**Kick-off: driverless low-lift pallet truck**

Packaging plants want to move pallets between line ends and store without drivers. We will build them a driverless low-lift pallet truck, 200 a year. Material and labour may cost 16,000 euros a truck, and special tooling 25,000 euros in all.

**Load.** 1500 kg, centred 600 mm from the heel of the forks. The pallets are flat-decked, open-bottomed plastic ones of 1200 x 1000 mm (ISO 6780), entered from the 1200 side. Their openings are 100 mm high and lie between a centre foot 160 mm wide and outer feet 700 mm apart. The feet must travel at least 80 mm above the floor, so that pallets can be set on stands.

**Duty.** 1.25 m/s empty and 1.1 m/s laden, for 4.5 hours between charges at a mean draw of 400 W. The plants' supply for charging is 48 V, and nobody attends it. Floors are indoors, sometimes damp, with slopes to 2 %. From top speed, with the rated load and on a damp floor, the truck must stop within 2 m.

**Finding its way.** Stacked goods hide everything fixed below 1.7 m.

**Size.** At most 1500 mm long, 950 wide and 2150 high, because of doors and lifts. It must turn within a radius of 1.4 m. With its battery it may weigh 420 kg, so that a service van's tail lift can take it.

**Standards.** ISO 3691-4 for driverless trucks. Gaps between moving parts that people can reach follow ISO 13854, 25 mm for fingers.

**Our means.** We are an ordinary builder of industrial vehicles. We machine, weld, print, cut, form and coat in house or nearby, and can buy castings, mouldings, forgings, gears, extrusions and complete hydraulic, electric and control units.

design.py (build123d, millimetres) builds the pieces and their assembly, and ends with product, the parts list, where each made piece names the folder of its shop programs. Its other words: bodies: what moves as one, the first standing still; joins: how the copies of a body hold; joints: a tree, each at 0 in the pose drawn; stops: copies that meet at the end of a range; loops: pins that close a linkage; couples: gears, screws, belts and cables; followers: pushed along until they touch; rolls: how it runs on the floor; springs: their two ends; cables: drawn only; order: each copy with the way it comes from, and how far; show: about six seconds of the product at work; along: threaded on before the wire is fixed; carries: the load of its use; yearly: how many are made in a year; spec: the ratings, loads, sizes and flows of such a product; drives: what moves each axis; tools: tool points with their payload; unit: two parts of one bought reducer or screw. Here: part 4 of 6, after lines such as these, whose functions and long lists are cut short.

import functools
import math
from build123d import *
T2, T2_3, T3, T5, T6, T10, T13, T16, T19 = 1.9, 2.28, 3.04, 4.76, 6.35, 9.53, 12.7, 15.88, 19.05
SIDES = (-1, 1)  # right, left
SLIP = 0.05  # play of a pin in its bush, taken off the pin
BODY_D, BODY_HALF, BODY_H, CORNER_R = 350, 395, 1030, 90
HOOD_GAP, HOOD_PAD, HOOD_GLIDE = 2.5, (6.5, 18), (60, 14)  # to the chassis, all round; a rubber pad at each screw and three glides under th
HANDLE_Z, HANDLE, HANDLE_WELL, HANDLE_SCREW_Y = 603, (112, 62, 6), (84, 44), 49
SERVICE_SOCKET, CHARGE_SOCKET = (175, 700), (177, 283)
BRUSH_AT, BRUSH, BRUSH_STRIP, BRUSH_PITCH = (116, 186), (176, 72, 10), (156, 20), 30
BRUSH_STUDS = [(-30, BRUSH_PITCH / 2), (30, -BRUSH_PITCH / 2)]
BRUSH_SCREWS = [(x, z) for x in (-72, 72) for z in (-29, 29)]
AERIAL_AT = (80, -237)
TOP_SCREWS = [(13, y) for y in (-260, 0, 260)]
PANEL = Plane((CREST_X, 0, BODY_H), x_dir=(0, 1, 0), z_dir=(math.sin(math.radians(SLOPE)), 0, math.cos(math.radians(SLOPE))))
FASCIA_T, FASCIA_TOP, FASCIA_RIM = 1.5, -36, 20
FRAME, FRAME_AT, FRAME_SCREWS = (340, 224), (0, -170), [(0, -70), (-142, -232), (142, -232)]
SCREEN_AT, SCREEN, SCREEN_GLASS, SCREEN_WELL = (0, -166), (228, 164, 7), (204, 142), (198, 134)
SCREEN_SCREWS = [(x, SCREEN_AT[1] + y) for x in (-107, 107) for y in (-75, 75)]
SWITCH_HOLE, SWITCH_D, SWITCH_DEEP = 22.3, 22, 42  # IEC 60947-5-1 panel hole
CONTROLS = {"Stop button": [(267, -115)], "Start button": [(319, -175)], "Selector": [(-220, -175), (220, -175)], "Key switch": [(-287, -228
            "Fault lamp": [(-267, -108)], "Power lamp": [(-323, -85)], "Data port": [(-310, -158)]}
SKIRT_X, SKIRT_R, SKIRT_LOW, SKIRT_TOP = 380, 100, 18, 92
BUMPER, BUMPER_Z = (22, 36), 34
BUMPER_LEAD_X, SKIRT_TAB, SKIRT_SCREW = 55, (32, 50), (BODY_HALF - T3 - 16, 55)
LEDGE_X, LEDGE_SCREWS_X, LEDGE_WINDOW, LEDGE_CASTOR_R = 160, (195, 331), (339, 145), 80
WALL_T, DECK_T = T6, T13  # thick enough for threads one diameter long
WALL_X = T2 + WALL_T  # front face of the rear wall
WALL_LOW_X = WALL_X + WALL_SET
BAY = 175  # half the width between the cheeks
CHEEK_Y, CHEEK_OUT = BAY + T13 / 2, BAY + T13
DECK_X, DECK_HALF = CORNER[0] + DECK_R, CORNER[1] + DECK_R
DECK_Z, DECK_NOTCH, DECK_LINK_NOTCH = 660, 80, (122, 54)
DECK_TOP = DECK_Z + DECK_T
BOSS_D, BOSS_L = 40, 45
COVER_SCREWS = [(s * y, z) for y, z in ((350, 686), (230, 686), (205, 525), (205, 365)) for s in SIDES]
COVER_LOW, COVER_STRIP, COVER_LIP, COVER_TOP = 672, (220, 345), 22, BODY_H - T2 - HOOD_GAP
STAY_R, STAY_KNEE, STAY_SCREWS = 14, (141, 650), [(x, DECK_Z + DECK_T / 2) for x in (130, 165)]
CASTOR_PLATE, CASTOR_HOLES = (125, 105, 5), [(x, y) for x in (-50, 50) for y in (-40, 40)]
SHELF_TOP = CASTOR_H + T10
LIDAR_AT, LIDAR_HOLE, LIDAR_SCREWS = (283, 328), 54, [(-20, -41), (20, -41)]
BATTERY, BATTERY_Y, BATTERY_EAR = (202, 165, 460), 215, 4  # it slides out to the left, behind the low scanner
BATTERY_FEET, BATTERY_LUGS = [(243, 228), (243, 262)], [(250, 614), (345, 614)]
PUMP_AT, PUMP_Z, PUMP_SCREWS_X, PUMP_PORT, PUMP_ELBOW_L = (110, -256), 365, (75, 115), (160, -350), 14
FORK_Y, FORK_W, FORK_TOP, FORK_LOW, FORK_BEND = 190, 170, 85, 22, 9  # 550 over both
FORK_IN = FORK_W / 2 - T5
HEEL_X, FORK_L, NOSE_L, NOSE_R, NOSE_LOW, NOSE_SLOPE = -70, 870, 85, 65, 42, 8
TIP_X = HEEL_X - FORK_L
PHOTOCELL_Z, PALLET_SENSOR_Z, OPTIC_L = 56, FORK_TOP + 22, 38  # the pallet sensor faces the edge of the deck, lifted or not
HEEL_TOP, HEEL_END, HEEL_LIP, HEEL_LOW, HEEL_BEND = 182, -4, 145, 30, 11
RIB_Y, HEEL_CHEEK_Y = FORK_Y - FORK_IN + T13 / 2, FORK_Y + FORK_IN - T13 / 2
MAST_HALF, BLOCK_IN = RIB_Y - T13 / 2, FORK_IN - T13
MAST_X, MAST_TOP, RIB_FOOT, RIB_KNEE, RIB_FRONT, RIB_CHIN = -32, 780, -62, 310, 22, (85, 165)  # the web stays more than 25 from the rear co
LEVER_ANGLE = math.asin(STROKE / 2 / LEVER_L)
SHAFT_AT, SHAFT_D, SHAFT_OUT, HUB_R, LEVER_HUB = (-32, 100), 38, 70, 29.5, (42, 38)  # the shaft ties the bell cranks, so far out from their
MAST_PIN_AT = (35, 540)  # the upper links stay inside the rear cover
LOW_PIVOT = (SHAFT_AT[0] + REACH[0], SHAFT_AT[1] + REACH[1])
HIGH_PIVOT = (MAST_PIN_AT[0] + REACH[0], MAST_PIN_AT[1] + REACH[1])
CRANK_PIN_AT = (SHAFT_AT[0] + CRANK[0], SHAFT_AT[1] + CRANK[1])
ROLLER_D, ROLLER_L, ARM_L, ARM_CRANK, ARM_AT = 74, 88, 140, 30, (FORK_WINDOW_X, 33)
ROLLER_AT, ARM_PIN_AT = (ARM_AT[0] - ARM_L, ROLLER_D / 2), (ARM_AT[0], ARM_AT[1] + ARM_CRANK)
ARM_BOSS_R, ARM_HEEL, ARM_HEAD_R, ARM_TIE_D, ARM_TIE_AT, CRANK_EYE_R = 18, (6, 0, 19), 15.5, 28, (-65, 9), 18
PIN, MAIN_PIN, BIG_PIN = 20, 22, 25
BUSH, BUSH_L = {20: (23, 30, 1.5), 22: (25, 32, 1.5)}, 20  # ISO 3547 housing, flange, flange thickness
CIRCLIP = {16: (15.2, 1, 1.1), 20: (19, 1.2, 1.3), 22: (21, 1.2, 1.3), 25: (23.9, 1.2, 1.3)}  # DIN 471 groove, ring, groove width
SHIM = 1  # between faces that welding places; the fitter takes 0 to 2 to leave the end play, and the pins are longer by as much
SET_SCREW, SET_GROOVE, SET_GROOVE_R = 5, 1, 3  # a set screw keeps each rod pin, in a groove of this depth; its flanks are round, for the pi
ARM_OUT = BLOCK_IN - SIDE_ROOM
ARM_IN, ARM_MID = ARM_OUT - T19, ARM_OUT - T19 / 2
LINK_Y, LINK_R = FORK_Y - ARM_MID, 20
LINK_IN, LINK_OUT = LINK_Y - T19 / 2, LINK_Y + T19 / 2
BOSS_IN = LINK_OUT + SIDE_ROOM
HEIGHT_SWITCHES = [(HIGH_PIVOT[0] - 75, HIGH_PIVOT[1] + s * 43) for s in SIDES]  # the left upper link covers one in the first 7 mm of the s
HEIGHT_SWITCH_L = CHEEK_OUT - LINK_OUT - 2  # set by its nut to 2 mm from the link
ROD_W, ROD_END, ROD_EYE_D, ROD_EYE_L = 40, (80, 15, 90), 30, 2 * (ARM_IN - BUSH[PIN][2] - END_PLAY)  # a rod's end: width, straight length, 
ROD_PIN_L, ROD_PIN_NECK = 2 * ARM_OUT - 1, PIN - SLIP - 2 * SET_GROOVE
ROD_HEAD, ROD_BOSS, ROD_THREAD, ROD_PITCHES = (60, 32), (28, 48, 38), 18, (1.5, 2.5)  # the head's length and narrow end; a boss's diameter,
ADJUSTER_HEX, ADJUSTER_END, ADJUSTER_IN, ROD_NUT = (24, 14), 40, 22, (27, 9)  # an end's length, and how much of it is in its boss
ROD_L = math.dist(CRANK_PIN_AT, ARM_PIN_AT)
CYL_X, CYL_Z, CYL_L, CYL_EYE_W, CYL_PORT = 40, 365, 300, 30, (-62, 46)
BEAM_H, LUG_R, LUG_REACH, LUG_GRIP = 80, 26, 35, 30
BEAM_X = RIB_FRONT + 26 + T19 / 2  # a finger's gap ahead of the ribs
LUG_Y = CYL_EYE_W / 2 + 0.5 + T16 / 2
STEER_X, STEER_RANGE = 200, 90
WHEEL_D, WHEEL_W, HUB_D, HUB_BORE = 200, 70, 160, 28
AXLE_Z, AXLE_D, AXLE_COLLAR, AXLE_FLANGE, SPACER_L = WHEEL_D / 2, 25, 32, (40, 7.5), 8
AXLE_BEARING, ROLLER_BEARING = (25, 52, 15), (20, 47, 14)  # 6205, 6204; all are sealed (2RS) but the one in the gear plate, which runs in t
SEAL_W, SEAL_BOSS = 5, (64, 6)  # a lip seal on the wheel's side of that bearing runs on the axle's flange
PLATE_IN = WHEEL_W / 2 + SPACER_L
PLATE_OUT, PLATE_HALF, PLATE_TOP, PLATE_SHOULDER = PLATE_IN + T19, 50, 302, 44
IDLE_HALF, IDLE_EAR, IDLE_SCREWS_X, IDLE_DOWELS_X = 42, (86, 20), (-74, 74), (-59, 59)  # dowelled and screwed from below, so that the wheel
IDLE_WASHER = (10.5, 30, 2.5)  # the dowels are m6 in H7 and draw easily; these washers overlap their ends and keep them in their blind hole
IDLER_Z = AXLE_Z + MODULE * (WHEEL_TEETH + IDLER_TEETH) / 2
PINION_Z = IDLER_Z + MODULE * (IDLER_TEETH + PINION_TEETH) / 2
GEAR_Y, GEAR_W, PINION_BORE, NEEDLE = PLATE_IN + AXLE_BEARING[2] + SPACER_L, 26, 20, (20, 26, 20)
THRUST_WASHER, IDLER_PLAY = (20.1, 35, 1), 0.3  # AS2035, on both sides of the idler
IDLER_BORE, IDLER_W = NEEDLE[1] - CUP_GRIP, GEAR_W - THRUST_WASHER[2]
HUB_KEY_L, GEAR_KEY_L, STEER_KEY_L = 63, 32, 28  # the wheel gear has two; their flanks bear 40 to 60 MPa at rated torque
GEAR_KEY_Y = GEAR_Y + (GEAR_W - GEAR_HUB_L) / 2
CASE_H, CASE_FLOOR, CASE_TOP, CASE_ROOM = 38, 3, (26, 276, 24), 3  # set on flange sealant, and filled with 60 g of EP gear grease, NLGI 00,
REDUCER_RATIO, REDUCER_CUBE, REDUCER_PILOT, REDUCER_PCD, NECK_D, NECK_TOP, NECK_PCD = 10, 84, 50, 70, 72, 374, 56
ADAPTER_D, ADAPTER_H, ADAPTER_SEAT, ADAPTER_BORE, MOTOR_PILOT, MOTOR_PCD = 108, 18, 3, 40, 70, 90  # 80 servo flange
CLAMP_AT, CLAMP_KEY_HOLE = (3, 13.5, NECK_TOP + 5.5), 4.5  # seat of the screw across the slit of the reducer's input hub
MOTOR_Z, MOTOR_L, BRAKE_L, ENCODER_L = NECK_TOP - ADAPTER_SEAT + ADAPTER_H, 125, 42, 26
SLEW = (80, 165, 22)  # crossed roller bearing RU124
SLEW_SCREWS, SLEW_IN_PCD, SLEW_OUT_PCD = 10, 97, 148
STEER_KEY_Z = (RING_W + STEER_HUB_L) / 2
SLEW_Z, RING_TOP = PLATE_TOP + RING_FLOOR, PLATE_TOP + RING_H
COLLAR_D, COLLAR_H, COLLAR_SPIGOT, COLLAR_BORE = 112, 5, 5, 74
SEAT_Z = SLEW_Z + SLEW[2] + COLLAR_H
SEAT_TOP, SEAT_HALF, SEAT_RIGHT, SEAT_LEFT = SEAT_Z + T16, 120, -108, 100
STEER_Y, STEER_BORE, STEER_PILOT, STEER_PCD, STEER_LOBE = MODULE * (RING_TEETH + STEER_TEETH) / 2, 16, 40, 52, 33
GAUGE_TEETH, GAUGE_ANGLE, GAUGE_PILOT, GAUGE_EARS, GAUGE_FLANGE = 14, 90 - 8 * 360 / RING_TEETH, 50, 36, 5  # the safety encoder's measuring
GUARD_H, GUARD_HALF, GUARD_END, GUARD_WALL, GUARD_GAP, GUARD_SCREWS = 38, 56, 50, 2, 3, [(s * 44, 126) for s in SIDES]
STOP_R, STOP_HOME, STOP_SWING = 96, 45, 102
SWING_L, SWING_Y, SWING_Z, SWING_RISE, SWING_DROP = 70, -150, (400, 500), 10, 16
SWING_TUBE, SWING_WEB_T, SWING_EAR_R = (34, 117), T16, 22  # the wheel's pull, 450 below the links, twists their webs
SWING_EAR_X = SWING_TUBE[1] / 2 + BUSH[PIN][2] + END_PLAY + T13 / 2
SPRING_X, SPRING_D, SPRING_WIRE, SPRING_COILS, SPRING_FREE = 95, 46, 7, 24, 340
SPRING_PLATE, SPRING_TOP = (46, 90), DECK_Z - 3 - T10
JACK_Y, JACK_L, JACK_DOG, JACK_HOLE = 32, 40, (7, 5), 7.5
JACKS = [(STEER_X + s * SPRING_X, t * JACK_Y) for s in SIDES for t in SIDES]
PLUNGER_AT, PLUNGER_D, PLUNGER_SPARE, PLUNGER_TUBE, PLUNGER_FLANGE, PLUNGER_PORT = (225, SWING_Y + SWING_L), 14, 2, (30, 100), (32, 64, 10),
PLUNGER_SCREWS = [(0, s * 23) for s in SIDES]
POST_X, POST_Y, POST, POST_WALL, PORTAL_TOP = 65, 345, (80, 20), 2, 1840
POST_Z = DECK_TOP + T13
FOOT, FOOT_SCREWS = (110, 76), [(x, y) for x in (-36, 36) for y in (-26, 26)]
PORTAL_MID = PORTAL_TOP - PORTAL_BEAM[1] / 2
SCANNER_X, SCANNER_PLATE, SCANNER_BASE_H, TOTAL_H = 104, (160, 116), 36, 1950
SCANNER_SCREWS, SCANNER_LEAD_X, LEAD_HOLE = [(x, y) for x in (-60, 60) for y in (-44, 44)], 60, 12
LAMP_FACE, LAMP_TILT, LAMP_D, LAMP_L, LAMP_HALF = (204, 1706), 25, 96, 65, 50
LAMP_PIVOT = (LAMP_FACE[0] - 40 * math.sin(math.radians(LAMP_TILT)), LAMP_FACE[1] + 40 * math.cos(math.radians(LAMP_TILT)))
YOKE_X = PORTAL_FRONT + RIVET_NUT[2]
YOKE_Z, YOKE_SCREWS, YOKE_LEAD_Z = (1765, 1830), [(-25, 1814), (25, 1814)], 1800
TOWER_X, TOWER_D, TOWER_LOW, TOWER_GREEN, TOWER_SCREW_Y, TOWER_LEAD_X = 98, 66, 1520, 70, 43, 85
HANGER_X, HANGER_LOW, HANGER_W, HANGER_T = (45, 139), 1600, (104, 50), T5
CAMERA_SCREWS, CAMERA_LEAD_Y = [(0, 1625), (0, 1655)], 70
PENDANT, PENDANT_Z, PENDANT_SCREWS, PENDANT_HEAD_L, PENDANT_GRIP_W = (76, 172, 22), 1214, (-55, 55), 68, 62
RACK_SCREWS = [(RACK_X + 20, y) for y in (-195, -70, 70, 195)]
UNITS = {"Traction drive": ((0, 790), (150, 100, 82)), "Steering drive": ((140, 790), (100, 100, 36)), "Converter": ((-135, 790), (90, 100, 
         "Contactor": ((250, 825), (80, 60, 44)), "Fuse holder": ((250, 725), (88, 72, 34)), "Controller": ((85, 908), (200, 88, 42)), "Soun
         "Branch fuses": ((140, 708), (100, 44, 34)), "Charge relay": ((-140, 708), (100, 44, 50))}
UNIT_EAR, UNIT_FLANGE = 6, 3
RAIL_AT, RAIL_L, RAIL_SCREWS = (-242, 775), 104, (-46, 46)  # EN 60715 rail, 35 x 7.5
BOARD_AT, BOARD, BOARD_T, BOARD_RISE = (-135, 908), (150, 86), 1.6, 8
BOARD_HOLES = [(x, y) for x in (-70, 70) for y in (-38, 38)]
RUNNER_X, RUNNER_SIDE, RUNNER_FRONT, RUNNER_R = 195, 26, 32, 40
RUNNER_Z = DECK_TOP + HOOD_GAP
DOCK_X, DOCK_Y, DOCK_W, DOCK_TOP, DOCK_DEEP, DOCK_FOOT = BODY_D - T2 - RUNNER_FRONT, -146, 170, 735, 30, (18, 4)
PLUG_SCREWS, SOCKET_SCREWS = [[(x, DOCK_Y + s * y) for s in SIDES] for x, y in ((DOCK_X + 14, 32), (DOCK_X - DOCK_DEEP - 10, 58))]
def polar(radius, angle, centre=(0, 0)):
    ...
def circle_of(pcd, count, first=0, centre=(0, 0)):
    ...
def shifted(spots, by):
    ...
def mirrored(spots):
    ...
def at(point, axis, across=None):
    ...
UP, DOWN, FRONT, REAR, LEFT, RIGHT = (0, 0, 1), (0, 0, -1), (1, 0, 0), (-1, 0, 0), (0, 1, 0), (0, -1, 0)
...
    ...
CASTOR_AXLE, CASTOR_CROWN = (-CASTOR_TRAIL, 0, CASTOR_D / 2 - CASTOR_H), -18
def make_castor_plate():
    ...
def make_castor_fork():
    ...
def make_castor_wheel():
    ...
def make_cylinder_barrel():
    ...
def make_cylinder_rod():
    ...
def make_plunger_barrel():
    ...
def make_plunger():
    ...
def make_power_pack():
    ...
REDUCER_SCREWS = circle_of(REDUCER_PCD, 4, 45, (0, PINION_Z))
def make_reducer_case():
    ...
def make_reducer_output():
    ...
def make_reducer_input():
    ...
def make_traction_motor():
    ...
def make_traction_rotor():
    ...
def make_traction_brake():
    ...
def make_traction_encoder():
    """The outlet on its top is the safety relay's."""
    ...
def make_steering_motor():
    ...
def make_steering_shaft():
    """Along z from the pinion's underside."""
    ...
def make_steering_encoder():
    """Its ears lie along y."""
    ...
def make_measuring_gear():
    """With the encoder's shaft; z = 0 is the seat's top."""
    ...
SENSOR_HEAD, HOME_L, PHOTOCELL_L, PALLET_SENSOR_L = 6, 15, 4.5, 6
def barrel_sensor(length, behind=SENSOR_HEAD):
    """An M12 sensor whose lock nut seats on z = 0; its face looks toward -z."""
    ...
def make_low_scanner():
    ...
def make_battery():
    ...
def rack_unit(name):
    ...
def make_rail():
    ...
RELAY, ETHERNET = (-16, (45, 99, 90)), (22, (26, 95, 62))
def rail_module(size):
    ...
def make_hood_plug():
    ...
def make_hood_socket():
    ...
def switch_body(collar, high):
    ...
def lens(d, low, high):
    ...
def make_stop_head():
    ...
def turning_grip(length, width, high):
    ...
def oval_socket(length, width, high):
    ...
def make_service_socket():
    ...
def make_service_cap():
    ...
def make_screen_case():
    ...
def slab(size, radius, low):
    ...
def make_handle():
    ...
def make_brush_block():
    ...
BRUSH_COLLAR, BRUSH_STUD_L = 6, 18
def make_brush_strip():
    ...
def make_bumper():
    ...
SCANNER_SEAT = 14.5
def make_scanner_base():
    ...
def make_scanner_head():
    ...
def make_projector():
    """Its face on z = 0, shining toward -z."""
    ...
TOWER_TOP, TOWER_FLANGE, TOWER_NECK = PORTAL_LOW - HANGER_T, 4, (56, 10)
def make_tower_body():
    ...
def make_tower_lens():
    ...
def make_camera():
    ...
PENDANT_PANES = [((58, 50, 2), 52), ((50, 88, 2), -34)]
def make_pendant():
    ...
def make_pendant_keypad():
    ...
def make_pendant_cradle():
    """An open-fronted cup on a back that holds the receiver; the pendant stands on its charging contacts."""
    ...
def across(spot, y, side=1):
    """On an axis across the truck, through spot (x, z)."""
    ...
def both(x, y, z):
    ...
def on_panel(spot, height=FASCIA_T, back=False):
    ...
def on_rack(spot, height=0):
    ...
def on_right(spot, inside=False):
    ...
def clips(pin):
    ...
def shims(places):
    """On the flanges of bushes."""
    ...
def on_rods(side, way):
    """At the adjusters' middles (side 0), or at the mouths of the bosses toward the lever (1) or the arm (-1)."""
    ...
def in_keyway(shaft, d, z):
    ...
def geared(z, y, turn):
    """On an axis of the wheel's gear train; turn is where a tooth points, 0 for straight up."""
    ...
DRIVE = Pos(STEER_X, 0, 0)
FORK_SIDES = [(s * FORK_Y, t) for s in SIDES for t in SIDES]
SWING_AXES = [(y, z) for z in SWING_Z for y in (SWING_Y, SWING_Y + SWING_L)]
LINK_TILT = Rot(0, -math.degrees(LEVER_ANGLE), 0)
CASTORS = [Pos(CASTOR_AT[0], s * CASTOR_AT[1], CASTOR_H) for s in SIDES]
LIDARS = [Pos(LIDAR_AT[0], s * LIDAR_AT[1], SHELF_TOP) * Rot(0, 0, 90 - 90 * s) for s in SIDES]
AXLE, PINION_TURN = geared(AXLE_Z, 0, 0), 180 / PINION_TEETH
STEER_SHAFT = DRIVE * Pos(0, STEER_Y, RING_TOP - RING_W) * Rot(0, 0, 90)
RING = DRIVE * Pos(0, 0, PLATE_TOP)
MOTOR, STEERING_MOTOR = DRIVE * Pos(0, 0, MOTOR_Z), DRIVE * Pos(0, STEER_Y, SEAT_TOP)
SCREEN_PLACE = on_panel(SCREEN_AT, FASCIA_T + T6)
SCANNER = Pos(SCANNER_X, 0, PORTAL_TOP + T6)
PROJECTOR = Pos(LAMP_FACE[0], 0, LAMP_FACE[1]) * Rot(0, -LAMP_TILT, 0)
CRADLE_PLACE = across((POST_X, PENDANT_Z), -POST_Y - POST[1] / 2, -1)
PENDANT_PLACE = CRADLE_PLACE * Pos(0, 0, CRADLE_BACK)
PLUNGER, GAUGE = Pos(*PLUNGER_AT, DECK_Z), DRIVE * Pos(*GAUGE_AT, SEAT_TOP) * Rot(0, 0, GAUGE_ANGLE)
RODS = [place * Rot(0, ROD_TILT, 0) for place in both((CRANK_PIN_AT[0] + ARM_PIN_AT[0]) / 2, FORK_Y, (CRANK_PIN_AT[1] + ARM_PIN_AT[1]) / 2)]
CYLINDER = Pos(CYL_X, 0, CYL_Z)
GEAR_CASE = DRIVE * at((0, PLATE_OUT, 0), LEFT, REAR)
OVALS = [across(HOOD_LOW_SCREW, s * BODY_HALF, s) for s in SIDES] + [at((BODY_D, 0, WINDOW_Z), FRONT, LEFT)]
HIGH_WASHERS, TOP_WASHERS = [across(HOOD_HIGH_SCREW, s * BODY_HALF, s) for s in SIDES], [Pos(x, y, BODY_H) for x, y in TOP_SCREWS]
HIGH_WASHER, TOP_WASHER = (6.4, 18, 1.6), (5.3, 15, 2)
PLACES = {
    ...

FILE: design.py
    "Heel cheek": both(0, HEEL_CHEEK_Y, 0), "Mast rib": both(0, RIB_Y, 0), "Heel floor": both(HEEL_FACE, FORK_Y, HEEL_LIP),
    "Lever hub": [across(SHAFT_AT, s * FORK_Y) for s in SIDES],
    "Bell crank": both(SHAFT_AT[0], LINK_Y, SHAFT_AT[1]), "Outer crank": both(SHAFT_AT[0], FORK_Y + ARM_MID, SHAFT_AT[1]),
    "Upper link": [place * LINK_TILT for place in both(MAST_PIN_AT[0], LINK_Y, MAST_PIN_AT[1])],
    "Push rod": RODS, "Rod head": [rod * Pos((ROD_L - ROD_EYE_D) / 2, 0, 0) for rod in RODS], "Rod adjuster": on_rods(0, FRONT),
    "Head boss": on_rods(1, REAR), "Head lock nut": on_rods(1, REAR), "Rod boss": on_rods(-1, FRONT), "Rod lock nut": on_rods(-1, FRONT),
    "Rod eye": [at((x, s * FORK_Y, z), LEFT, DOWN) for s in SIDES for x, z in (CRANK_PIN_AT, ARM_PIN_AT)],
    "Rod pin": [across(spot, s * (FORK_Y + ROD_PIN_L / 2), s) for s in SIDES for spot in (CRANK_PIN_AT, ARM_PIN_AT)],
    "Arm plate": [Pos(ARM_AT[0], y + t * ARM_MID, ARM_AT[1]) for y, t in FORK_SIDES],
    "Arm tie": [across(shifted([ARM_TIE_AT], ARM_AT)[0], s * FORK_Y) for s in SIDES],
    "Arm pin": [across(spot, s * (FORK_Y + FORK_IN), s) for s in SIDES for spot in (SHAFT_AT, ARM_AT)],
    "Pivot pin": [across(spot, s * (BOSS_IN + BOSS_L), s) for s in SIDES for spot in (LOW_PIVOT, HIGH_PIVOT)],
    "Mast pin": [across(MAST_PIN_AT, s * MAST_HALF, -s) for s in SIDES],
    "Cylinder pin": [across((CYL_X, z), LUG_Y + T16 / 2) for z in (CYL_Z, CYL_Z + CYL_L)],
    "Roller axle": [across(ROLLER_AT, s * (FORK_Y + ARM_OUT), s) for s in SIDES],
    "Swing pin": [at((STEER_X + SWING_EAR_X + T13 / 2, y, z), FRONT, LEFT) for y, z in SWING_AXES],
    "Load roller": [across(ROLLER_AT, s * FORK_Y) for s in SIDES],
    "Roller bearing": [across(ROLLER_AT, y + t * ROLLER_SEAT, t) for y, t in FORK_SIDES],
    "Roller shim": [across(ROLLER_AT, y + t * (ROLLER_SEAT + ROLLER_BEARING[2]), t) for y, t in FORK_SIDES],
    "Lever bush": [across(LOW_PIVOT, s * LINK_OUT, s) for s in SIDES],
    "Link bush": [across(spot, s * (LINK_Y + t * T19 / 2), s * t) for s in SIDES for spot, t in ((MAST_PIN_AT, -1), (HIGH_PIVOT, 1))],
    "Arm bush": [across(ARM_AT, y + t * ARM_OUT, t) for y, t in FORK_SIDES],
    "Crank bush": [across(CRANK_PIN_AT, s * (FORK_Y + t * ARM_IN), -s * t) for s in SIDES for t in SIDES],
    "Rod bush": [across(ARM_PIN_AT, y + t * ARM_IN, -t) for y, t in FORK_SIDES],
    "Heel bush": [across(SHAFT_AT, y + t * ARM_OUT, t) for y, t in FORK_SIDES],
    "Swing bush": [at((STEER_X + t * SWING_TUBE[1] / 2, y, z), (t, 0, 0)) for y, z in SWING_AXES for t in SIDES],
    "Swing tube": [at((STEER_X, y, z), FRONT) for y, z in SWING_AXES],
    "Swing web": [Pos(STEER_X, SWING_Y + SWING_L / 2, z) for z in SWING_Z],
    "Seat upright": [Pos(STEER_X + s * SWING_EAR_X, 0, 0) for s in SIDES],
    "Drive spring": [Pos(STEER_X + s * SPRING_X, 0, SEAT_TOP) for s in SIDES],
    "Spring plate": [Pos(STEER_X + s * SPRING_X, 0, SPRING_TOP) for s in SIDES],
    "Jack screw": [Pos(*spot, SPRING_TOP + T10 - JACK_DOG[1] + JACK_L) for spot in JACKS], "Jack nut": [Pos(*spot, DECK_TOP) for spot in JACKS],
    "Guide washer": [Pos(STEER_X + s * SPRING_X, 0, SEAT_TOP + GUIDE_NECK) for s in SIDES],
    "Guide nut": [Pos(STEER_X + s * SPRING_X, 0, SEAT_TOP + GUIDE_NECK + 3) for s in SIDES],
    "Axle bearing": [DRIVE * across((0, AXLE_Z), s * (PLATE_IN + AXLE_BEARING[2]), -s) for s in SIDES],
    "Gear key": [in_keyway(AXLE * Rot(0, 0, turn), AXLE_D, GEAR_KEY_Y) for turn in (0, 180)],
    "Thrust washer": [geared(IDLER_Z, y, 0) for y in (GEAR_Y - THRUST_WASHER[2] - IDLER_PLAY, GEAR_Y + IDLER_W)],
    "Idle plate dowel": [RING * at((x, y, -IDLE_EAR[1]), DOWN) for x, y in IDLE_DOWELS],
    "Idle plate washer": [RING * at((x, y, -IDLE_EAR[1]), DOWN) for x, y in IDLE_SCREWS],
    "Pinion key": [in_keyway(geared(PINION_Z, 0, PINION_TURN), PINION_BORE, GEAR_KEY_Y)],
    "Plate dowel": [RING * Pos(x, y, -8) for x, y in PLATE_DOWELS],
    "Post cap": both(POST_X, POST_Y, PORTAL_TOP), "Post foot": both(POST_X, POST_Y, DECK_TOP),
    "Oval washer": OVALS, "Hood washer": HIGH_WASHERS, "Top washer": TOP_WASHERS,
    "Hood pad": [place * Pos(0, 0, -T2 - HOOD_GAP) for place in OVALS + HIGH_WASHERS + TOP_WASHERS],
    "Hood glide": [at((RUNNER_X + HOOD_GLIDE[0] / 2, s * (DECK_HALF - 2 - HOOD_GLIDE[1] / 2), RUNNER_Z), DOWN, FRONT) for s in SIDES] + [at(((DOCK_X + DECK_X) / 2, 0, RUNNER_Z), DOWN, LEFT)],
    "Photocell": [at((TIP_X + T5, s * FORK_Y, PHOTOCELL_Z), FRONT) for s in SIDES],
    "Height switch": [across(spot, CHEEK_OUT) for spot in HEIGHT_SWITCHES],
    "Low scanner": LIDARS, "Castor plate": CASTORS, "Castor fork": CASTORS,
    "Castor wheel": [place * at(CASTOR_AXLE, LEFT) for place in CASTORS],
    "Brush strip": [on_right(BRUSH_AT) * Rot(0, 0, a) for a in (0, 180)],
    "Stud nut": [on_right(spot) * Pos(0, 0, -BRUSH_COLLAR) * Rot(180, 0, 0) for spot in shifted(BRUSH_STUDS, BRUSH_AT)],
    "Cover nut": [at((x, y, COVER_TOP - T2), DOWN) for x, y in TOP_SCREWS],
    "Frame nut": [on_panel(spot, -T2, True) for spot in FRAME_SCREWS],
    "Standoff": [on_rack(spot, -T2_3) for spot in shifted(BOARD_HOLES, BOARD_AT)],
    "Ring nut": [on_panel(spot, -T2, True) for spots in CONTROLS.values() for spot in spots] + [on_right(SERVICE_SOCKET, True), on_right(CHARGE_SOCKET, True), at((*AERIAL_AT, BODY_H - T2), DOWN)],
    **{name: [on_panel(spot) for spot in spots] for name, spots in CONTROLS.items()},
}
PLACES.update({name: PLACES[like] for name, like in {"Spring guide": "Drive spring", "Roller inner ring": "Roller bearing", "Axle inner ring": "Axle bearing", "Selector grip": "Selector"}.items()})
PLACES.update({clip: clips(pin) for clip, pin in {"Pivot circlip": "Pivot pin", "Mast circlip": "Mast pin", "Cylinder circlip": "Cylinder pin", "Roller circlip": "Roller axle", "Swing circlip": "Swing pin", "Arm circlip": "Arm pin"}.items()})
PLACES.update({f"{name} shim": shims(PLACES[f"{name} bush"]) for name in ("Arm", "Heel", "Lever", "Link")})

SCREWS = {  # standard, diameter, length, seats; all in steel or aluminium go in with medium thread locker
    "Castor screw": ("ISO4762", 8, 14, [place * at((x, y, -CASTOR_PLATE[2]), DOWN) for place in CASTORS for x, y in CASTOR_HOLES]),
    "Ledge screw": ("ISO4762", 6, 16, [at((x, y, SKIRT_TOP - T5), DOWN) for x, y in mirrored([(x, CHEEK_Y) for x in LEDGE_SCREWS_X])]),
    "Skirt screw": ("ISO4762", 8, 16, [at((WALL_LOW_X - WALL_T, place.position.Y, SKIRT_SCREW[1]), REAR) for place in PLACES["Skirt tab"]]),
    "Rod set screw": ("ISO4026", SET_SCREW, 6, [place * at(((PIN - SLIP) / 2 - SET_GROOVE + 6, 0, 0), FRONT) for place in PLACES["Rod eye"]]),
    "Stay screw": ("ISO10642", 6, 16, [across(spot, DECK_HALF + T6) for spot in STAY_SCREWS]),
    "Hood plug screw": ("ISO10642", 5, 12, [at((x, y, RUNNER_Z), DOWN) for x, y in PLUG_SCREWS]),
    "Hood socket screw": ("ISO4762", 6, 16, [Pos(x, y, DECK_TOP + DOCK_FOOT[1]) for x, y in SOCKET_SCREWS]),
    "Reducer screw": ("ISO10642", 6, 30, [DRIVE * across(spot, PLATE_OUT) for spot in REDUCER_SCREWS]),
    "Case screw": ("ISO4762", 5, 50, [DRIVE * across(spot, PLATE_OUT + CASE_H) for spot in CASE_SCREWS]),
    "Plate screw": ("ISO4762", 10, 25, [RING * Pos(x, y, PLATE_SCREW_SEAT) for x, y in PLATE_SCREWS]),
    "Idle plate screw": ("ISO4762", 10, 35, [place * Pos(0, 0, IDLE_WASHER[2]) for place in PLACES["Idle plate washer"]]),
    "Plunger screw": ("ISO4762", 6, 20, [PLUNGER * at((x, y, -PLUNGER_FLANGE[2]), DOWN) for x, y in PLUNGER_SCREWS]),
    "Encoder screw": ("ISO4762", 5, 16, [DRIVE * Pos(x, y, SEAT_TOP + GAUGE_FLANGE) for x, y in GAUGE_SCREWS]),
    "Guard screw": ("ISO4762", 5, 45, [DRIVE * at((x, y, SEAT_Z - GUARD_H), DOWN) for x, y in GUARD_SCREWS]),
    "Outer ring screw": ("ISO4762", 5, 30, [DRIVE * Pos(x, y, SLEW_Z + SLEW[2] - 5.4) for x, y in circle_of(SLEW_OUT_PCD, SLEW_SCREWS)]),
    "Inner ring screw": ("ISO4762", 5, 35, [DRIVE * Pos(x, y, SEAT_TOP) for x, y in circle_of(SLEW_IN_PCD, SLEW_SCREWS)]),
    "Stop screw": ("ISO4762", 8, 12, [DRIVE * at((*spot, SEAT_Z), DOWN) for spot in SEAT_STOPS]),
    "Stop dog": ("ISO4762", 8, 12, [DRIVE * Pos(*polar(STOP_R, STOP_HOME), RING_TOP)]),
    "Steering screw": ("ISO4762", 5, 25, [DRIVE * at((x, y, SEAT_Z), DOWN) for x, y in circle_of(STEER_PCD, 4, 45, (0, STEER_Y))]),
    "Adapter screw": ("ISO10642", 5, 20, [MOTOR * Pos(x, y, -4) for x, y in circle_of(NECK_PCD, 4)]),
    "Hub screw": ("ISO4762", 4, 10, [DRIVE * at(CLAMP_AT, FRONT)]),
    "Motor screw": ("ISO4762", 5, 20, [MOTOR * Pos(x, y, 8) for x, y in circle_of(MOTOR_PCD, 4, 45)]),
    "Pump screw": ("ISO4762", 8, 25, [across((x, PUMP_Z), -BAY) for x in PUMP_SCREWS_X]),
    "Battery screw": ("ISO4762", 6, 10, [Pos(x, y, SHELF_TOP + BATTERY_EAR) for x, y in BATTERY_FEET] + [at((WALL_X + BATTERY_EAR, y, z), FRONT) for y, z in BATTERY_LUGS]),
    "Low scanner screw": ("ISO4762", 5, 12, [place * Pos(x, y, 4) for place in LIDARS for x, y in LIDAR_SCREWS]),
    "Foot screw": ("ISO4762", 10, 25, [Pos(x, y, POST_Z) for x, y in mirrored(shifted(FOOT_SCREWS, (POST_X, POST_Y)))]),
    "Scanner screw": ("ISO4762", 5, 20, [SCANNER * Pos(x, y, SCANNER_SEAT) for x, y in SCANNER_SCREWS]),
    "Yoke screw": ("ISO7380", 6, 20, [at((YOKE_X + T2_3, y, z), FRONT) for y, z in YOKE_SCREWS]),
    "Projector screw": ("ISO4762", 8, 12, [across(LAMP_PIVOT, s * (LAMP_HALF + T2_3), s) for s in SIDES]),
    "Camera screw": ("ISO7380", 4, 10, [at((HANGER_X[1] - HANGER_T, y, z), REAR) for y, z in CAMERA_SCREWS]),
    "Tower screw": ("ISO7380", 4, 8, [at((TOWER_X + 4, s * TOWER_SCREW_Y, TOWER_TOP - TOWER_FLANGE), DOWN) for s in SIDES]),
    "Pendant screw": ("ISO7380", 4, 8, [across((POST_X, PENDANT_Z + z), POST_WALL - POST[1] / 2 - POST_Y) for z in PENDANT_SCREWS]),
    "Rack screw": ("ISO4762", 6, 12, [Pos(x, y, DECK_TOP + T2_3) for x, y in RACK_SCREWS]),
    "Unit screw": ("ISO7380", 4, 8, [on_rack(ear, UNIT_FLANGE) for ear in UNIT_EARS] + [on_rack(ear, 1) for ear in RAIL_EARS]),
    "Board screw": ("ISO7380", 3, 6, [on_rack(spot, BOARD_RISE - T2_3 + BOARD_T) for spot in shifted(BOARD_HOLES, BOARD_AT)]),
    "Cover screw": ("ISO7380", 5, 8, [at((0, y, z), REAR) for y, z in COVER_SCREWS]),
    "Top screw": ("ISO7380", 5, 12, [place * Pos(0, 0, TOP_WASHER[2]) for place in TOP_WASHERS]),
    "Hood screw": ("ISO7380", 6, 12, [place * Pos(0, 0, T2) for place in OVALS] + [place * Pos(0, 0, HIGH_WASHER[2]) for place in HIGH_WASHERS]),
    "Frame screw": ("ISO7380", 5, 12, [on_panel(spot, FASCIA_T + T6) for spot in FRAME_SCREWS]),
    "Screen screw": ("ISO7380", 4, 14, [on_panel(spot, -T2, True) for spot in SCREEN_SCREWS]),
    "Handle screw": ("ISO7380", 4, 6, [at((BODY_D - T2, s * HANDLE_SCREW_Y, HANDLE_Z), REAR) for s in SIDES]),
    "Brush screw": ("ISO7380", 4, 10, [on_right(spot, True) for spot in shifted(BRUSH_SCREWS, BRUSH_AT)]),
}
PLACES.update({name: entry[3] for name, entry in SCREWS.items()})


def lay(name, piece=None):
    piece = screw(*SCREWS[name][:3]) if piece is None else piece
    return [place * piece for place in PLACES[name]]


if __name__ == "__main__":
    assembly = Compound(children=[
        make_rear_wall(),  # Rear wall-1
        *lay("Cheek", make_cheek()),  # Cheek
        *lay("Castor deck", make_castor_deck()),  # Castor deck
        Pos(0, 0, DECK_Z) * make_top_deck(),  # Top deck-1
        Pos(DECK_X, 0, 0) * make_front_tie(),  # Front tie-1
        Pos(0, -DECK_HALF - T6 / 2, 0) * make_hood_stay(),  # Hood stay-1
        Pos(0, DECK_HALF + T6 / 2, 0) * make_battery_stay(),  # Battery stay-1
        *lay("Pivot boss", make_pivot_boss()),  # Pivot boss
        Pos(BEAM_X, 0, CYL_Z - LUG_REACH - BEAM_H / 2) * make_cylinder_beam(),  # Cylinder beam-1
        *lay("Cylinder lug", make_cylinder_lug()),  # Cylinder lug
        *lay("Swing lug", make_swing_lug()),  # Swing lug
        *lay("Grommet", grommet(*GROMMET_SIZES["Grommet"])),  # Grommet
        *lay("Shelf grommet", grommet(*GROMMET_SIZES["Shelf grommet"])),  # Shelf grommet
        make_skirt(),  # Skirt-1
        Pos(0, 0, SKIRT_TOP) * make_ledge(),  # Ledge-1
        *lay("Skirt tab", make_skirt_tab()),  # Skirt tab
        Pos(0, 0, BUMPER_Z) * make_bumper(),  # Bumper-1
        *lay("Castor plate", make_castor_plate()),  # Castor plate
        *lay("Castor fork", make_castor_fork()),  # Castor fork
        *lay("Castor wheel", make_castor_wheel()),  # Castor wheel
        make_heel(),  # Heel-1
        *lay("Fork", make_fork()),  # Fork
        *lay("Fork conduit", make_fork_conduit()),  # Fork conduit
        *lay("Nose cap", make_nose_cap()),  # Nose cap
        *lay("Nose band", make_nose_band()),  # Nose band
        *lay("Pivot block", make_pivot_block()),  # Pivot block
        *lay("Heel cheek", make_heel_cheek()),  # Heel cheek
        *lay("Heel floor", make_heel_floor()),  # Heel floor
        *lay("Mast rib", make_mast_rib()),  # Mast rib
        Pos(MAST_X, 0, HEEL_TOP) * make_mast_web(),  # Mast web-1
        Pos(BEAM_X, 0, CYL_Z + CYL_L + LUG_REACH + BEAM_H / 2) * make_head_beam(),  # Head beam-1
        across(polar(SHAFT_OUT, math.degrees(LEVER_ANGLE), SHAFT_AT), 0) * make_lever_shaft(),  # Lever shaft-1
        *lay("Lever hub", make_lever_hub()),  # Lever hub
        *lay("Bell crank", make_bell_crank()),  # Bell crank
        *lay("Outer crank", make_outer_crank()),  # Outer crank
        *lay("Upper link", make_upper_link()),  # Upper link
        *lay("Push rod", make_push_rod()),  # Push rod
        *lay("Rod head", make_rod_head()),  # Rod head
        *lay("Head boss", make_head_boss()),  # Head boss
        *lay("Rod boss", make_rod_boss()),  # Rod boss
        *lay("Rod adjuster", make_rod_adjuster()),  # Rod adjuster
        *lay("Head lock nut", hexagon_nut(ROD_THREAD, *ROD_NUT)),  # Head lock nut
        *lay("Rod lock nut", hexagon_nut(ROD_THREAD, *ROD_NUT)),  # Rod lock nut
        *lay("Rod eye", make_rod_eye()),  # Rod eye
        *lay("Arm plate", make_arm_plate()),  # Arm plate
        *lay("Arm tie", make_arm_tie()),  # Arm tie
        *lay("Rod pin", make_rod_pin()),  # Rod pin
        *lay("Arm pin", make_arm_pin()),  # Arm pin
        *lay("Pivot pin", make_pivot_pin()),  # Pivot pin
        *lay("Mast pin", make_mast_pin()),  # Mast pin
        *lay("Cylinder pin", make_cylinder_pin()),  # Cylinder pin
        *lay("Roller axle", make_roller_axle()),  # Roller axle
        *lay("Swing pin", make_swing_pin()),  # Swing pin
        *lay("Load roller", make_roller()),  # Load roller
        *lay("Roller bearing", outer_ring(ROLLER_BEARING)),  # Roller bearing
        *lay("Roller inner ring", inner_ring(ROLLER_BEARING)),  # Roller inner ring
        *lay("Roller shim", ring(20.1, 28, 0.5)),  # Roller shim
        *lay("Lever bush", flanged_bush(PIN, BUSH_L)),  # Lever bush
        *lay("Link bush", flanged_bush(PIN, BUSH_L)),  # Link bush
        *lay("Arm bush", flanged_bush(MAIN_PIN, BUSH_L)),  # Arm bush
        *lay("Crank bush", flanged_bush(PIN, BUSH_L)),  # Crank bush
        *lay("Rod bush", flanged_bush(PIN, BUSH_L)),  # Rod bush
        *lay("Heel bush", flanged_bush(MAIN_PIN, BUSH_L)),  # Heel bush
        *lay("Lever shim", ring(20.1, 28, SHIM)),  # Lever shim
        *lay("Link shim", ring(20.1, 28, SHIM)),  # Link shim
        *lay("Arm shim", ring(22.1, 30, SHIM)),  # Arm shim
        *lay("Heel shim", ring(22.1, 30, SHIM)),  # Heel shim

        *lay("Arm circlip", circlip(MAIN_PIN)),  # Arm circlip
        *lay("Swing bush", flanged_bush(PIN, 16.5)),  # Swing bush
        *lay("Pivot circlip", circlip(PIN)),  # Pivot circlip
        *lay("Mast circlip", circlip(PIN)),  # Mast circlip
        *lay("Cylinder circlip", circlip(BIG_PIN)),  # Cylinder circlip
        *lay("Roller circlip", circlip(PIN)),  # Roller circlip
        *lay("Swing circlip", circlip(PIN)),  # Swing circlip
        CYLINDER * make_cylinder_barrel(),  # Cylinder barrel-1
        CYLINDER * make_cylinder_rod(),  # Cylinder rod-1
        Pos(*PUMP_AT, PUMP_Z) * make_power_pack(),  # Power pack-1
        *lay("Swing tube", make_swing_tube()),  # Swing tube
        *lay("Swing web", make_swing_web()),  # Swing web
        DRIVE * Pos(0, 0, SEAT_Z) * make_seat(),  # Seat-1
        *lay("Seat upright", make_seat_upright()),  # Seat upright
        *lay("Drive spring", make_drive_spring()),  # Drive spring
        *lay("Spring guide", make_spring_guide()),  # Spring guide
        *lay("Guide washer", ring(13, 37, 3)),  # Guide washer
        *lay("Guide nut", make_lock_nut()),  # Guide nut
        *lay("Spring plate", make_spring_plate()),  # Spring plate
        *lay("Jack screw", make_jack_screw()),  # Jack screw
        *lay("Jack nut", hexagon_nut(10, 16, 8.4)),  # Jack nut
        PLUNGER * make_plunger_barrel(),  # Plunger barrel-1
        PLUNGER * make_plunger(),  # Plunger-1
        DRIVE * Pos(0, 0, SEAT_Z - COLLAR_H) * make_bearing_collar(),  # Bearing collar-1
        DRIVE * Pos(0, 0, SLEW_Z) * slew_ring(False),  # Slewing inner ring-1
        DRIVE * Pos(0, 0, SLEW_Z) * slew_ring(True),  # Slewing outer ring-1
        RING * make_steering_gear(),  # Steering gear-1
        STEERING_MOTOR * make_steering_motor(),  # Steering motor-1
        STEER_SHAFT * make_steering_shaft(),  # Steering shaft-1
        STEER_SHAFT * make_steering_pinion(),  # Steering pinion-1
        in_keyway(STEER_SHAFT, STEER_BORE, STEER_KEY_Z) * key(STEER_BORE, STEER_KEY_L),  # Steering key-1
        STEER_SHAFT * Pos(0, 0, -1.05) * circlip(STEER_BORE),  # Steering circlip-1
        DRIVE * Pos(*polar(STOP_R, STOP_HOME), SEAT_TOP) * barrel_sensor(HOME_L),  # Home sensor-1
        GAUGE * make_steering_encoder(),  # Steering encoder-1
        GAUGE * Rot(0, 0, 180 / GAUGE_TEETH) * make_measuring_gear(),  # Measuring gear-1
        DRIVE * Pos(0, 0, SEAT_Z) * make_pinion_guard(),  # Pinion guard-1
        DRIVE * at((0, PLATE_IN, 0), LEFT, REAR) * make_gear_plate(),  # Gear plate-1
        DRIVE * at((0, -PLATE_IN, 0), RIGHT, FRONT) * make_idle_plate(),  # Idle plate-1
        GEAR_CASE * make_gear_case(),  # Gear case-1
        GEAR_CASE * NIPPLE_SEAT * make_grease_nipple_nipple(),  # Grease nipple-1
        GEAR_CASE * VENT_SEAT * make_vent_valve(),  # Vent valve-1
        geared(AXLE_Z, PLATE_IN - SEAL_BOSS[1], 0) * make_shaft_seal(),  # Shaft seal-1
        *lay("Idle plate washer", ring(*IDLE_WASHER)),  # Idle plate washer
        *lay("Idle plate dowel", make_pull_dowel()),  # Idle plate dowel
        *lay("Plate dowel", revolved([(0, 0), (2.4, 0), (3, 0.6), (3, 19.4), (2.4, 20), (0, 20)])),  # Plate dowel
        *lay("Axle bearing", outer_ring(AXLE_BEARING)),  # Axle bearing
        *lay("Axle inner ring", inner_ring(AXLE_BEARING)),  # Axle inner ring
        geared(AXLE_Z, -PLATE_IN, 0) * make_axle_spacer(),  # Axle spacer-1
        AXLE * make_wheel_axle(),  # Wheel axle-1
        geared(AXLE_Z, -WHEEL_W / 2, 0) * make_wheel_centre(),  # Wheel centre-1
        geared(AXLE_Z, -WHEEL_W / 2, 0) * make_tyre(),  # Tyre-1
        in_keyway(AXLE, HUB_BORE, 0) * key(HUB_BORE, HUB_KEY_L),  # Hub key-1
        geared(AXLE_Z, GEAR_Y, 0) * make_wheel_gear(),  # Wheel gear-1
        *lay("Gear key", key(AXLE_D, GEAR_KEY_L)),  # Gear key
        geared(AXLE_Z, GEAR_Y + GEAR_W + 0.05, 0) * circlip(AXLE_D),  # Axle circlip-1
        geared(AXLE_Z, AXLE_CLIP - 0.05 - CIRCLIP[AXLE_D][1], 0) * circlip(AXLE_D),  # Wheel circlip-1
        geared(IDLER_Z, 0, 0) * make_idler_pin(),  # Idler pin-1
        geared(IDLER_Z, GEAR_Y, 0) * make_idler_gear(),  # Idler gear-1
        geared(IDLER_Z, GEAR_Y + (IDLER_W - NEEDLE[2]) / 2, 0) * ring(NEEDLE[0] + 0.04, *NEEDLE[1:]),  # Needle bearing-1
        *lay("Thrust washer", ring(*THRUST_WASHER)),  # Thrust washer
        geared(IDLER_Z, GEAR_Y + GEAR_W + 0.05, 0) * circlip(PIN),  # Idler circlip-1
        DRIVE * make_reducer_case(),  # Reducer case-1
        DRIVE * make_reducer_input(),  # Reducer input-1
        geared(PINION_Z, 0, PINION_TURN) * make_reducer_output(),  # Reducer output-1
        geared(PINION_Z, GEAR_Y, PINION_TURN) * make_drive_pinion(),  # Drive pinion-1
        *lay("Pinion key", key(PINION_BORE, GEAR_KEY_L)),  # Pinion key
        geared(PINION_Z, GEAR_Y + GEAR_W + 0.05, 0) * circlip(PINION_BORE),  # Pinion circlip-1
        MOTOR * Pos(0, 0, -ADAPTER_H) * make_motor_adapter(),  # Motor adapter-1
        MOTOR * make_traction_motor(),  # Traction motor-1
        MOTOR * make_traction_rotor(),  # Traction rotor-1
        MOTOR * Pos(0, 0, MOTOR_L) * make_traction_brake(),  # Traction brake-1
        MOTOR * Pos(0, 0, MOTOR_L + BRAKE_L) * make_traction_encoder(),  # Traction encoder-1
        make_battery(),  # Battery-1
        *lay("Low scanner", make_low_scanner()),  # Low scanner
        *lay("Photocell", barrel_sensor(PHOTOCELL_L, OPTIC_L)),  # Photocell
        at((HEEL_X + T6, 0, PALLET_SENSOR_Z), FRONT) * barrel_sensor(PALLET_SENSOR_L, OPTIC_L),  # Pallet sensor-1
        *lay("Height switch", barrel_sensor(HEIGHT_SWITCH_L, 16)),  # Height switch
        make_electrical_plate(),  # Electrical plate-1
        on_rack(UNITS["Traction drive"][0]) * rack_unit("Traction drive"),  # Traction drive-1
        on_rack(UNITS["Steering drive"][0]) * rack_unit("Steering drive"),  # Steering drive-1
        on_rack(UNITS["Converter"][0]) * rack_unit("Converter"),  # Converter-1
        on_rack(UNITS["Contactor"][0]) * rack_unit("Contactor"),  # Contactor-1
        on_rack(UNITS["Fuse holder"][0]) * rack_unit("Fuse holder"),  # Fuse holder-1
        on_rack(UNITS["Controller"][0]) * rack_unit("Controller"),  # Controller-1
        on_rack(UNITS["Sounder"][0]) * rack_unit("Sounder"),  # Sounder-1
        on_rack(UNITS["Branch fuses"][0]) * rack_unit("Branch fuses"),  # Branch fuses-1
        on_rack(UNITS["Charge relay"][0]) * rack_unit("Charge relay"),  # Charge relay-1
        make_hood_socket(),  # Hood socket-1
        on_rack(RAIL_AT) * make_rail(),  # Rail-1
        on_rack((RAIL_AT[0] + RELAY[0], RAIL_AT[1])) * rail_module(RELAY[1]),  # Safety relay-1
        on_rack((RAIL_AT[0] + ETHERNET[0], RAIL_AT[1])) * rail_module(ETHERNET[1]),  # Ethernet switch-1
        *lay("Unit nut", clinch_nut(4)),  # Unit nut
        *lay("Standoff", ring(3, 4.2, BOARD_RISE)),  # Standoff
        on_rack(BOARD_AT, BOARD_RISE - T2_3) * make_io_board(),  # IO board-1
        Pos(POST_X, -POST_Y, 0) * Rot(0, 0, 180) * make_right_post(),  # Right post-1
        Pos(POST_X, POST_Y, 0) * make_left_post(),  # Left post-1
        *lay("Post cap", make_post_cap()),  # Post cap
        *lay("Post foot", make_post_foot()),  # Post foot
        Pos(POST_X, 0, PORTAL_MID) * make_portal_beam(),  # Portal beam-1
        Pos(SCANNER_X, 0, PORTAL_TOP) * make_scanner_plate(),  # Scanner plate-1
        make_hanger(),  # Hanger-1
        make_lamp_yoke(),  # Lamp yoke-1
        *lay("Rivet nut", make_rivet_nut()),  # Rivet nut
        *lay("Beam grommet", grommet(*GROMMET_SIZES["Beam grommet"])),  # Beam grommet
        *lay("Post grommet", grommet(*GROMMET_SIZES["Post grommet"])),  # Post grommet
        *lay("Blanking plug", make_blanking_plug()),  # Blanking plug
        *lay("Number plate", make_number_plate()),  # Number plate
        SCANNER * make_scanner_base(),  # Scanner base-1
        SCANNER * make_scanner_head(),  # Scanner head-1
        PROJECTOR * make_projector(),  # Projector-1
        PROJECTOR * revolved([(0, -5), (LAMP_D / 2 - 16, -4), (LAMP_D / 2 - 6, 0), (LAMP_D / 2 - 6, 4), (0, 4)]),  # Projector lens-1
        Pos(TOWER_X, 0, TOWER_TOP) * make_tower_body(),  # Signal tower-1
        Pos(TOWER_X, 0, TOWER_LOW) * make_tower_lens(),  # Tower lens-1
        make_camera(),  # Camera-1
        CRADLE_PLACE * make_pendant_cradle(),  # Pendant cradle-1
        PENDANT_PLACE * make_pendant(),  # Pendant-1
        PENDANT_PLACE * Pos(0, PENDANT_PANES[0][1]) * slab(PENDANT_PANES[0][0], 4, PENDANT[2] - 2),  # Pendant display-1
        PENDANT_PLACE * Pos(0, PENDANT_PANES[1][1], PENDANT[2]) * make_pendant_keypad(),  # Pendant keypad-1
        make_rear_cover(),  # Rear cover-1
        *lay("Cover nut", clinch_nut(5)),  # Cover nut
        make_hood_wall(),  # Hood wall-1
        make_hood_top(),  # Hood top-1
        Pos(0, 0, RUNNER_Z) * make_hood_runner(),  # Hood runner-1
        *lay("Hood glide", slab((*HOOD_GLIDE, HOOD_GAP), 3, 0)),  # Hood glide
        *lay("Hood pad", make_hood_pad()),  # Hood pad
        make_hood_plug(),  # Hood plug-1
        *lay("Frame nut", clinch_nut(5)),  # Frame nut
        Location(PANEL) * make_fascia(),  # Fascia-1
        on_panel((0, 0)) * make_screen_frame(),  # Screen frame-1
        SCREEN_PLACE * make_screen_case(),  # Touch screen-1
        SCREEN_PLACE * slab((*SCREEN_GLASS, 1.5), 0, SCREEN[2] - 1.5),  # Screen glass-1
        *lay("Stop button", switch_body(34, 11)),  # Stop button
        *lay("Stop button", make_stop_head()),  # Stop head
        *lay("Start button", switch_body(34, 6)),  # Start button
        *lay("Start button", lens(28, 6, 11)),  # Start lens
        *lay("Fault lamp", switch_body(32, 4)),  # Fault lamp
        *lay("Fault lamp", lens(28, 4, 15)),  # Fault lens
        *lay("Power lamp", switch_body(26, 3)),  # Power lamp
        *lay("Power lamp", lens(20, 3, 8)),  # Power lens
        *lay("Selector", switch_body(32, 6)),  # Selector
        *lay("Selector grip", turning_grip(28, 8, 14)),  # Selector grip
        *lay("Key switch", switch_body(30, 6)),  # Key switch
        *lay("Key switch", turning_grip(22, 3, 26)),  # Switch key
        *lay("Data port", oval_socket(46, 26, 5)),  # Data port
        on_right(SERVICE_SOCKET) * make_service_socket(),  # Service socket-1
        on_right(SERVICE_SOCKET) * make_service_cap(),  # Service cap-1
        on_right(CHARGE_SOCKET) * oval_socket(56, 28, 5),  # Charge socket-1
        at((*AERIAL_AT, BODY_H), UP, LEFT) * oval_socket(104, 40, 20),  # Aerial-1
        *lay("Ring nut", make_ring_nut()),  # Ring nut
        at((BODY_D, 0, HANDLE_Z), FRONT, LEFT) * make_handle(),  # Hood handle-1
        on_right(BRUSH_AT) * make_brush_block(),  # Brush block-1
        *lay("Brush strip", make_brush_strip()),  # Brush strip
        *lay("Stud nut", hexagon_nut(8, 13, 6.8)),  # Stud nut
        *lay("Oval washer", make_oval_washer()),  # Oval washer
        *lay("Hood washer", ring(*HIGH_WASHER)),  # Hood washer
        *lay("Top washer", ring(*TOP_WASHER)),  # Top washer
        *lay("Castor screw"),  # Castor screw
        *lay("Ledge screw"),  # Ledge screw
        *lay("Skirt screw"),  # Skirt screw
        *lay("Rod set screw"),  # Rod set screw
        *lay("Stay screw"),  # Stay screw
        *lay("Hood plug screw"),  # Hood plug screw
        *lay("Hood socket screw"),  # Hood socket screw
        *lay("Reducer screw"),  # Reducer screw
        *lay("Case screw"),  # Case screw
        *lay("Plate screw"),  # Plate screw
        *lay("Idle plate screw"),  # Idle plate screw
        *lay("Plunger screw"),  # Plunger screw
        *lay("Encoder screw"),  # Encoder screw
        *lay("Guard screw"),  # Guard screw
        *lay("Outer ring screw"),  # Outer ring screw
        *lay("Inner ring screw"),  # Inner ring screw
        *lay("Stop screw"),  # Stop screw
        *lay("Stop dog"),  # Stop dog
        *lay("Steering screw"),  # Steering screw
        *lay("Adapter screw"),  # Adapter screw
        *lay("Hub screw"),  # Hub screw
        *lay("Motor screw"),  # Motor screw
        *lay("Pump screw"),  # Pump screw
        *lay("Battery screw"),  # Battery screw
        *lay("Low scanner screw"),  # Low scanner screw
        *lay("Foot screw"),  # Foot screw
        *lay("Scanner screw"),  # Scanner screw
        *lay("Yoke screw"),  # Yoke screw
        *lay("Projector screw"),  # Projector screw
        *lay("Camera screw"),  # Camera screw
        *lay("Tower screw"),  # Tower screw
        *lay("Pendant screw"),  # Pendant screw
        *lay("Rack screw"),  # Rack screw
        *lay("Unit screw"),  # Unit screw
        *lay("Board screw"),  # Board screw
        *lay("Cover screw"),  # Cover screw
        *lay("Top screw"),  # Top screw
        *lay("Hood screw"),  # Hood screw
        *lay("Frame screw"),  # Frame screw
        *lay("Screen screw"),  # Screen screw
        *lay("Handle screw"),  # Handle screw
        *lay("Brush screw"),  # Brush screw
    ])


# ---- The product
def each(*names):
    return [f"{name}-{k + 1}" for name in names for k in range(len(PLACES.get(name, [0])))]


def one_side(side, *names):
    return [copy for name in names for copy in each(name)[side > 0 and len(PLACES[name]) // 2:][:len(PLACES[name]) // 2]]


def made(material, finish, *names):
    return {name: {"folder": name.lower().replace(" ", "_"), "material": material, "finish": finish} for name in names}


def bought(what, *parts, material="steel"):
    """Parts are (name, finish, grams) or (name, finish, grams, threads)."""
    return {name: {"bought": what, "material": material, "finish": finish, "grams": grams, **({"threads": threads[0]} if threads else {})} for name, finish, grams, *threads in parts}


PITCH = {3: 0.5, 4: 0.7, 5: 0.8, 6: 1, 8: 1.25, 10: 1.5, 12: 1.75, 16: 2, 18: 2.5, 22: 1.5}


def thread(d, start, way, length, male=False, pitch=None):
    return {"male": male, "d": d, "pitch": pitch or PITCH[d], "from": list(start), "to": list(Vector(start) + Vector(way) * length)}


def tapped(d, depth, way, *mouths):
    return [thread(d, mouth, way, depth) for mouth in mouths]


def sensor_thread(length):
    return [thread(12, (0, 0, 0), DOWN, length, True, 1)]


def panel_part(what, name, finish, grams, *more):
    return bought(what, (name, finish, grams, [thread(SWITCH_D, (0, 0, 0), DOWN, 15, True)]), *more, material="PA6")


S235, S355, GREEN, BLACK, FRAME_GREY = "mild steel S235", "structural steel S355", "#17b81e paint", "#1e2126 paint", "#2b2e33 paint"
BUSH_NAME = "flanged composite bush {} x {} x {}, flange {}".format
CLIP_NAME = "shaft circlip DIN 471 {0} x {2}, groove {1} x {3}".format
KEY_NAME = "parallel key DIN6885 A {} x {} x {}, steel C45".format
PIECES = {
    **made(S235, FRAME_GREY, "Rear wall", "Cheek", "Castor deck", "Top deck", "Front tie", "Hood stay", "Battery stay", "Swing lug", "Seat", "Seat upright", "Swing web"),
    **made(S355, FRAME_GREY, "Pivot boss", "Cylinder beam", "Cylinder lug", "Swing tube"),
    **made(S235, GREEN, "Skirt", "Ledge", "Skirt tab", "Hood runner"), **made("steel DC01", GREEN, "Hood wall", "Hood top", "Rear cover"),
    **made(S355, "#33363c paint", "Fork", "Pivot block", "Heel", "Heel cheek", "Heel floor", "Mast rib", "Mast web", "Head beam"), **made(S235, "#33363c paint", "Nose cap", "Nose band", "Fork conduit"),
    **made(S355, FRAME_GREY, "Lever shaft", "Lever hub", "Bell crank", "Outer crank"),
    **made("PETG", "black plastic", "Pinion guard"), **made(S355, FRAME_GREY, "Upper link", "Push rod", "Rod head", "Head boss", "Rod boss", "Rod eye"), **made(S355, "grey paint", "Arm plate", "Arm tie"),
    **made("alloy steel 42CrMo4", "bright steel", "Rod pin", "Arm pin", "Pivot pin", "Mast pin", "Cylinder pin", "Roller axle", "Swing pin", "Wheel axle", "Steering gear"),
    **made("case-hardening steel 16MnCr5", "bright steel", "Steering pinion", "Drive pinion", "Idler gear", "Wheel gear", "Idler pin"),
    **made("steel C45", "blackened steel", "Spring guide", "Bearing collar", "Axle spacer"), **made(S355, "blackened steel", "Gear plate", "Idle plate", "Spring plate"),
    **made("alloy steel 42CrMo4", "blackened steel", "Rod adjuster"),
    **made("spring steel", "blackened steel", "Drive spring"), **made("aluminium 6061-T6", "aluminium", "Gear case", "Motor adapter"),
    **made(S235, BLACK, "Right post", "Left post", "Post cap", "Post foot", "Portal beam", "Scanner plate", "Hanger"), **made("steel DC01", BLACK, "Oval washer"),
    **made("stainless steel 304", "stainless steel", "Lamp yoke"), **made("galvanised steel DX51D", "zinc steel", "Electrical plate"),
    **made("PC", "#17171c plastic", "Fascia"), **made("acrylic", "white plastic", "Number plate"), **made("aluminium 5052-H32", "#6b6474 paint", "Screen frame"), **made("FR4", "green", "IO board"),
    **{name: {"bought": f"{standard} M{d}x{length}"} for name, (standard, d, length, _) in SCREWS.items()},
    "Hood screw": {"bought": "ISO7380 M6x12", "finish": "blackened steel"},
    "Guide nut": {"bought": "ISO7040 M12"}, "Stud nut": {"bought": "ISO4032 M8"}, "Jack nut": {"bought": "ISO4032 M10"}, "Cover nut": {"bought": "CLINCH M5"}, "Frame nut": {"bought": "CLINCH M5"}, "Unit nut": {"bought": "CLINCH M4"}, "Standoff": {"bought": "STANDOFF M3x8"}, "Plate dowel": {"bought": "ISO2338 6x20"},
    "Axle bearing": {"bought": "BEARING 6205"}, "Axle inner ring": {"bought": "BEARING 6205"}, "Roller bearing": {"bought": "BEARING 6204"}, "Roller inner ring": {"bought": "BEARING 6204"},
    **bought("large or penny washer ISO7093 M12, 37 x 3, zinc steel", ("Guide washer", "zinc steel", 22)),
    **bought("large or penny washer ISO7093 M10, 30 x 2.5, zinc steel", ("Idle plate washer", "zinc steel", 12)),
    **bought("large or penny washer ISO7093 M6, 18 x 1.6, blackened steel", ("Hood washer", "blackened steel", 2.8)),
    **bought("heavy washer DIN 7349 M5, 15 x 2, zinc steel", ("Top washer", "zinc steel", 2.4)),
    **bought("self-adhesive rubber washer 6.5 x 18 x 2.5, EPDM, 70 Shore A", ("Hood pad", "black rubber", 0.7), material="rubber EPDM"),
    **bought("self-adhesive glide strip 60 x 14 x 2.5, polyamide", ("Hood glide", "white plastic", 2.4), material="PA6"),
    **bought("socket set screw with dog point ISO 4028, M10 x 40", ("Jack screw", "blackened steel", 19, [thread(10, (0, 0, 0), DOWN, JACK_L - JACK_DOG[1], True)])),
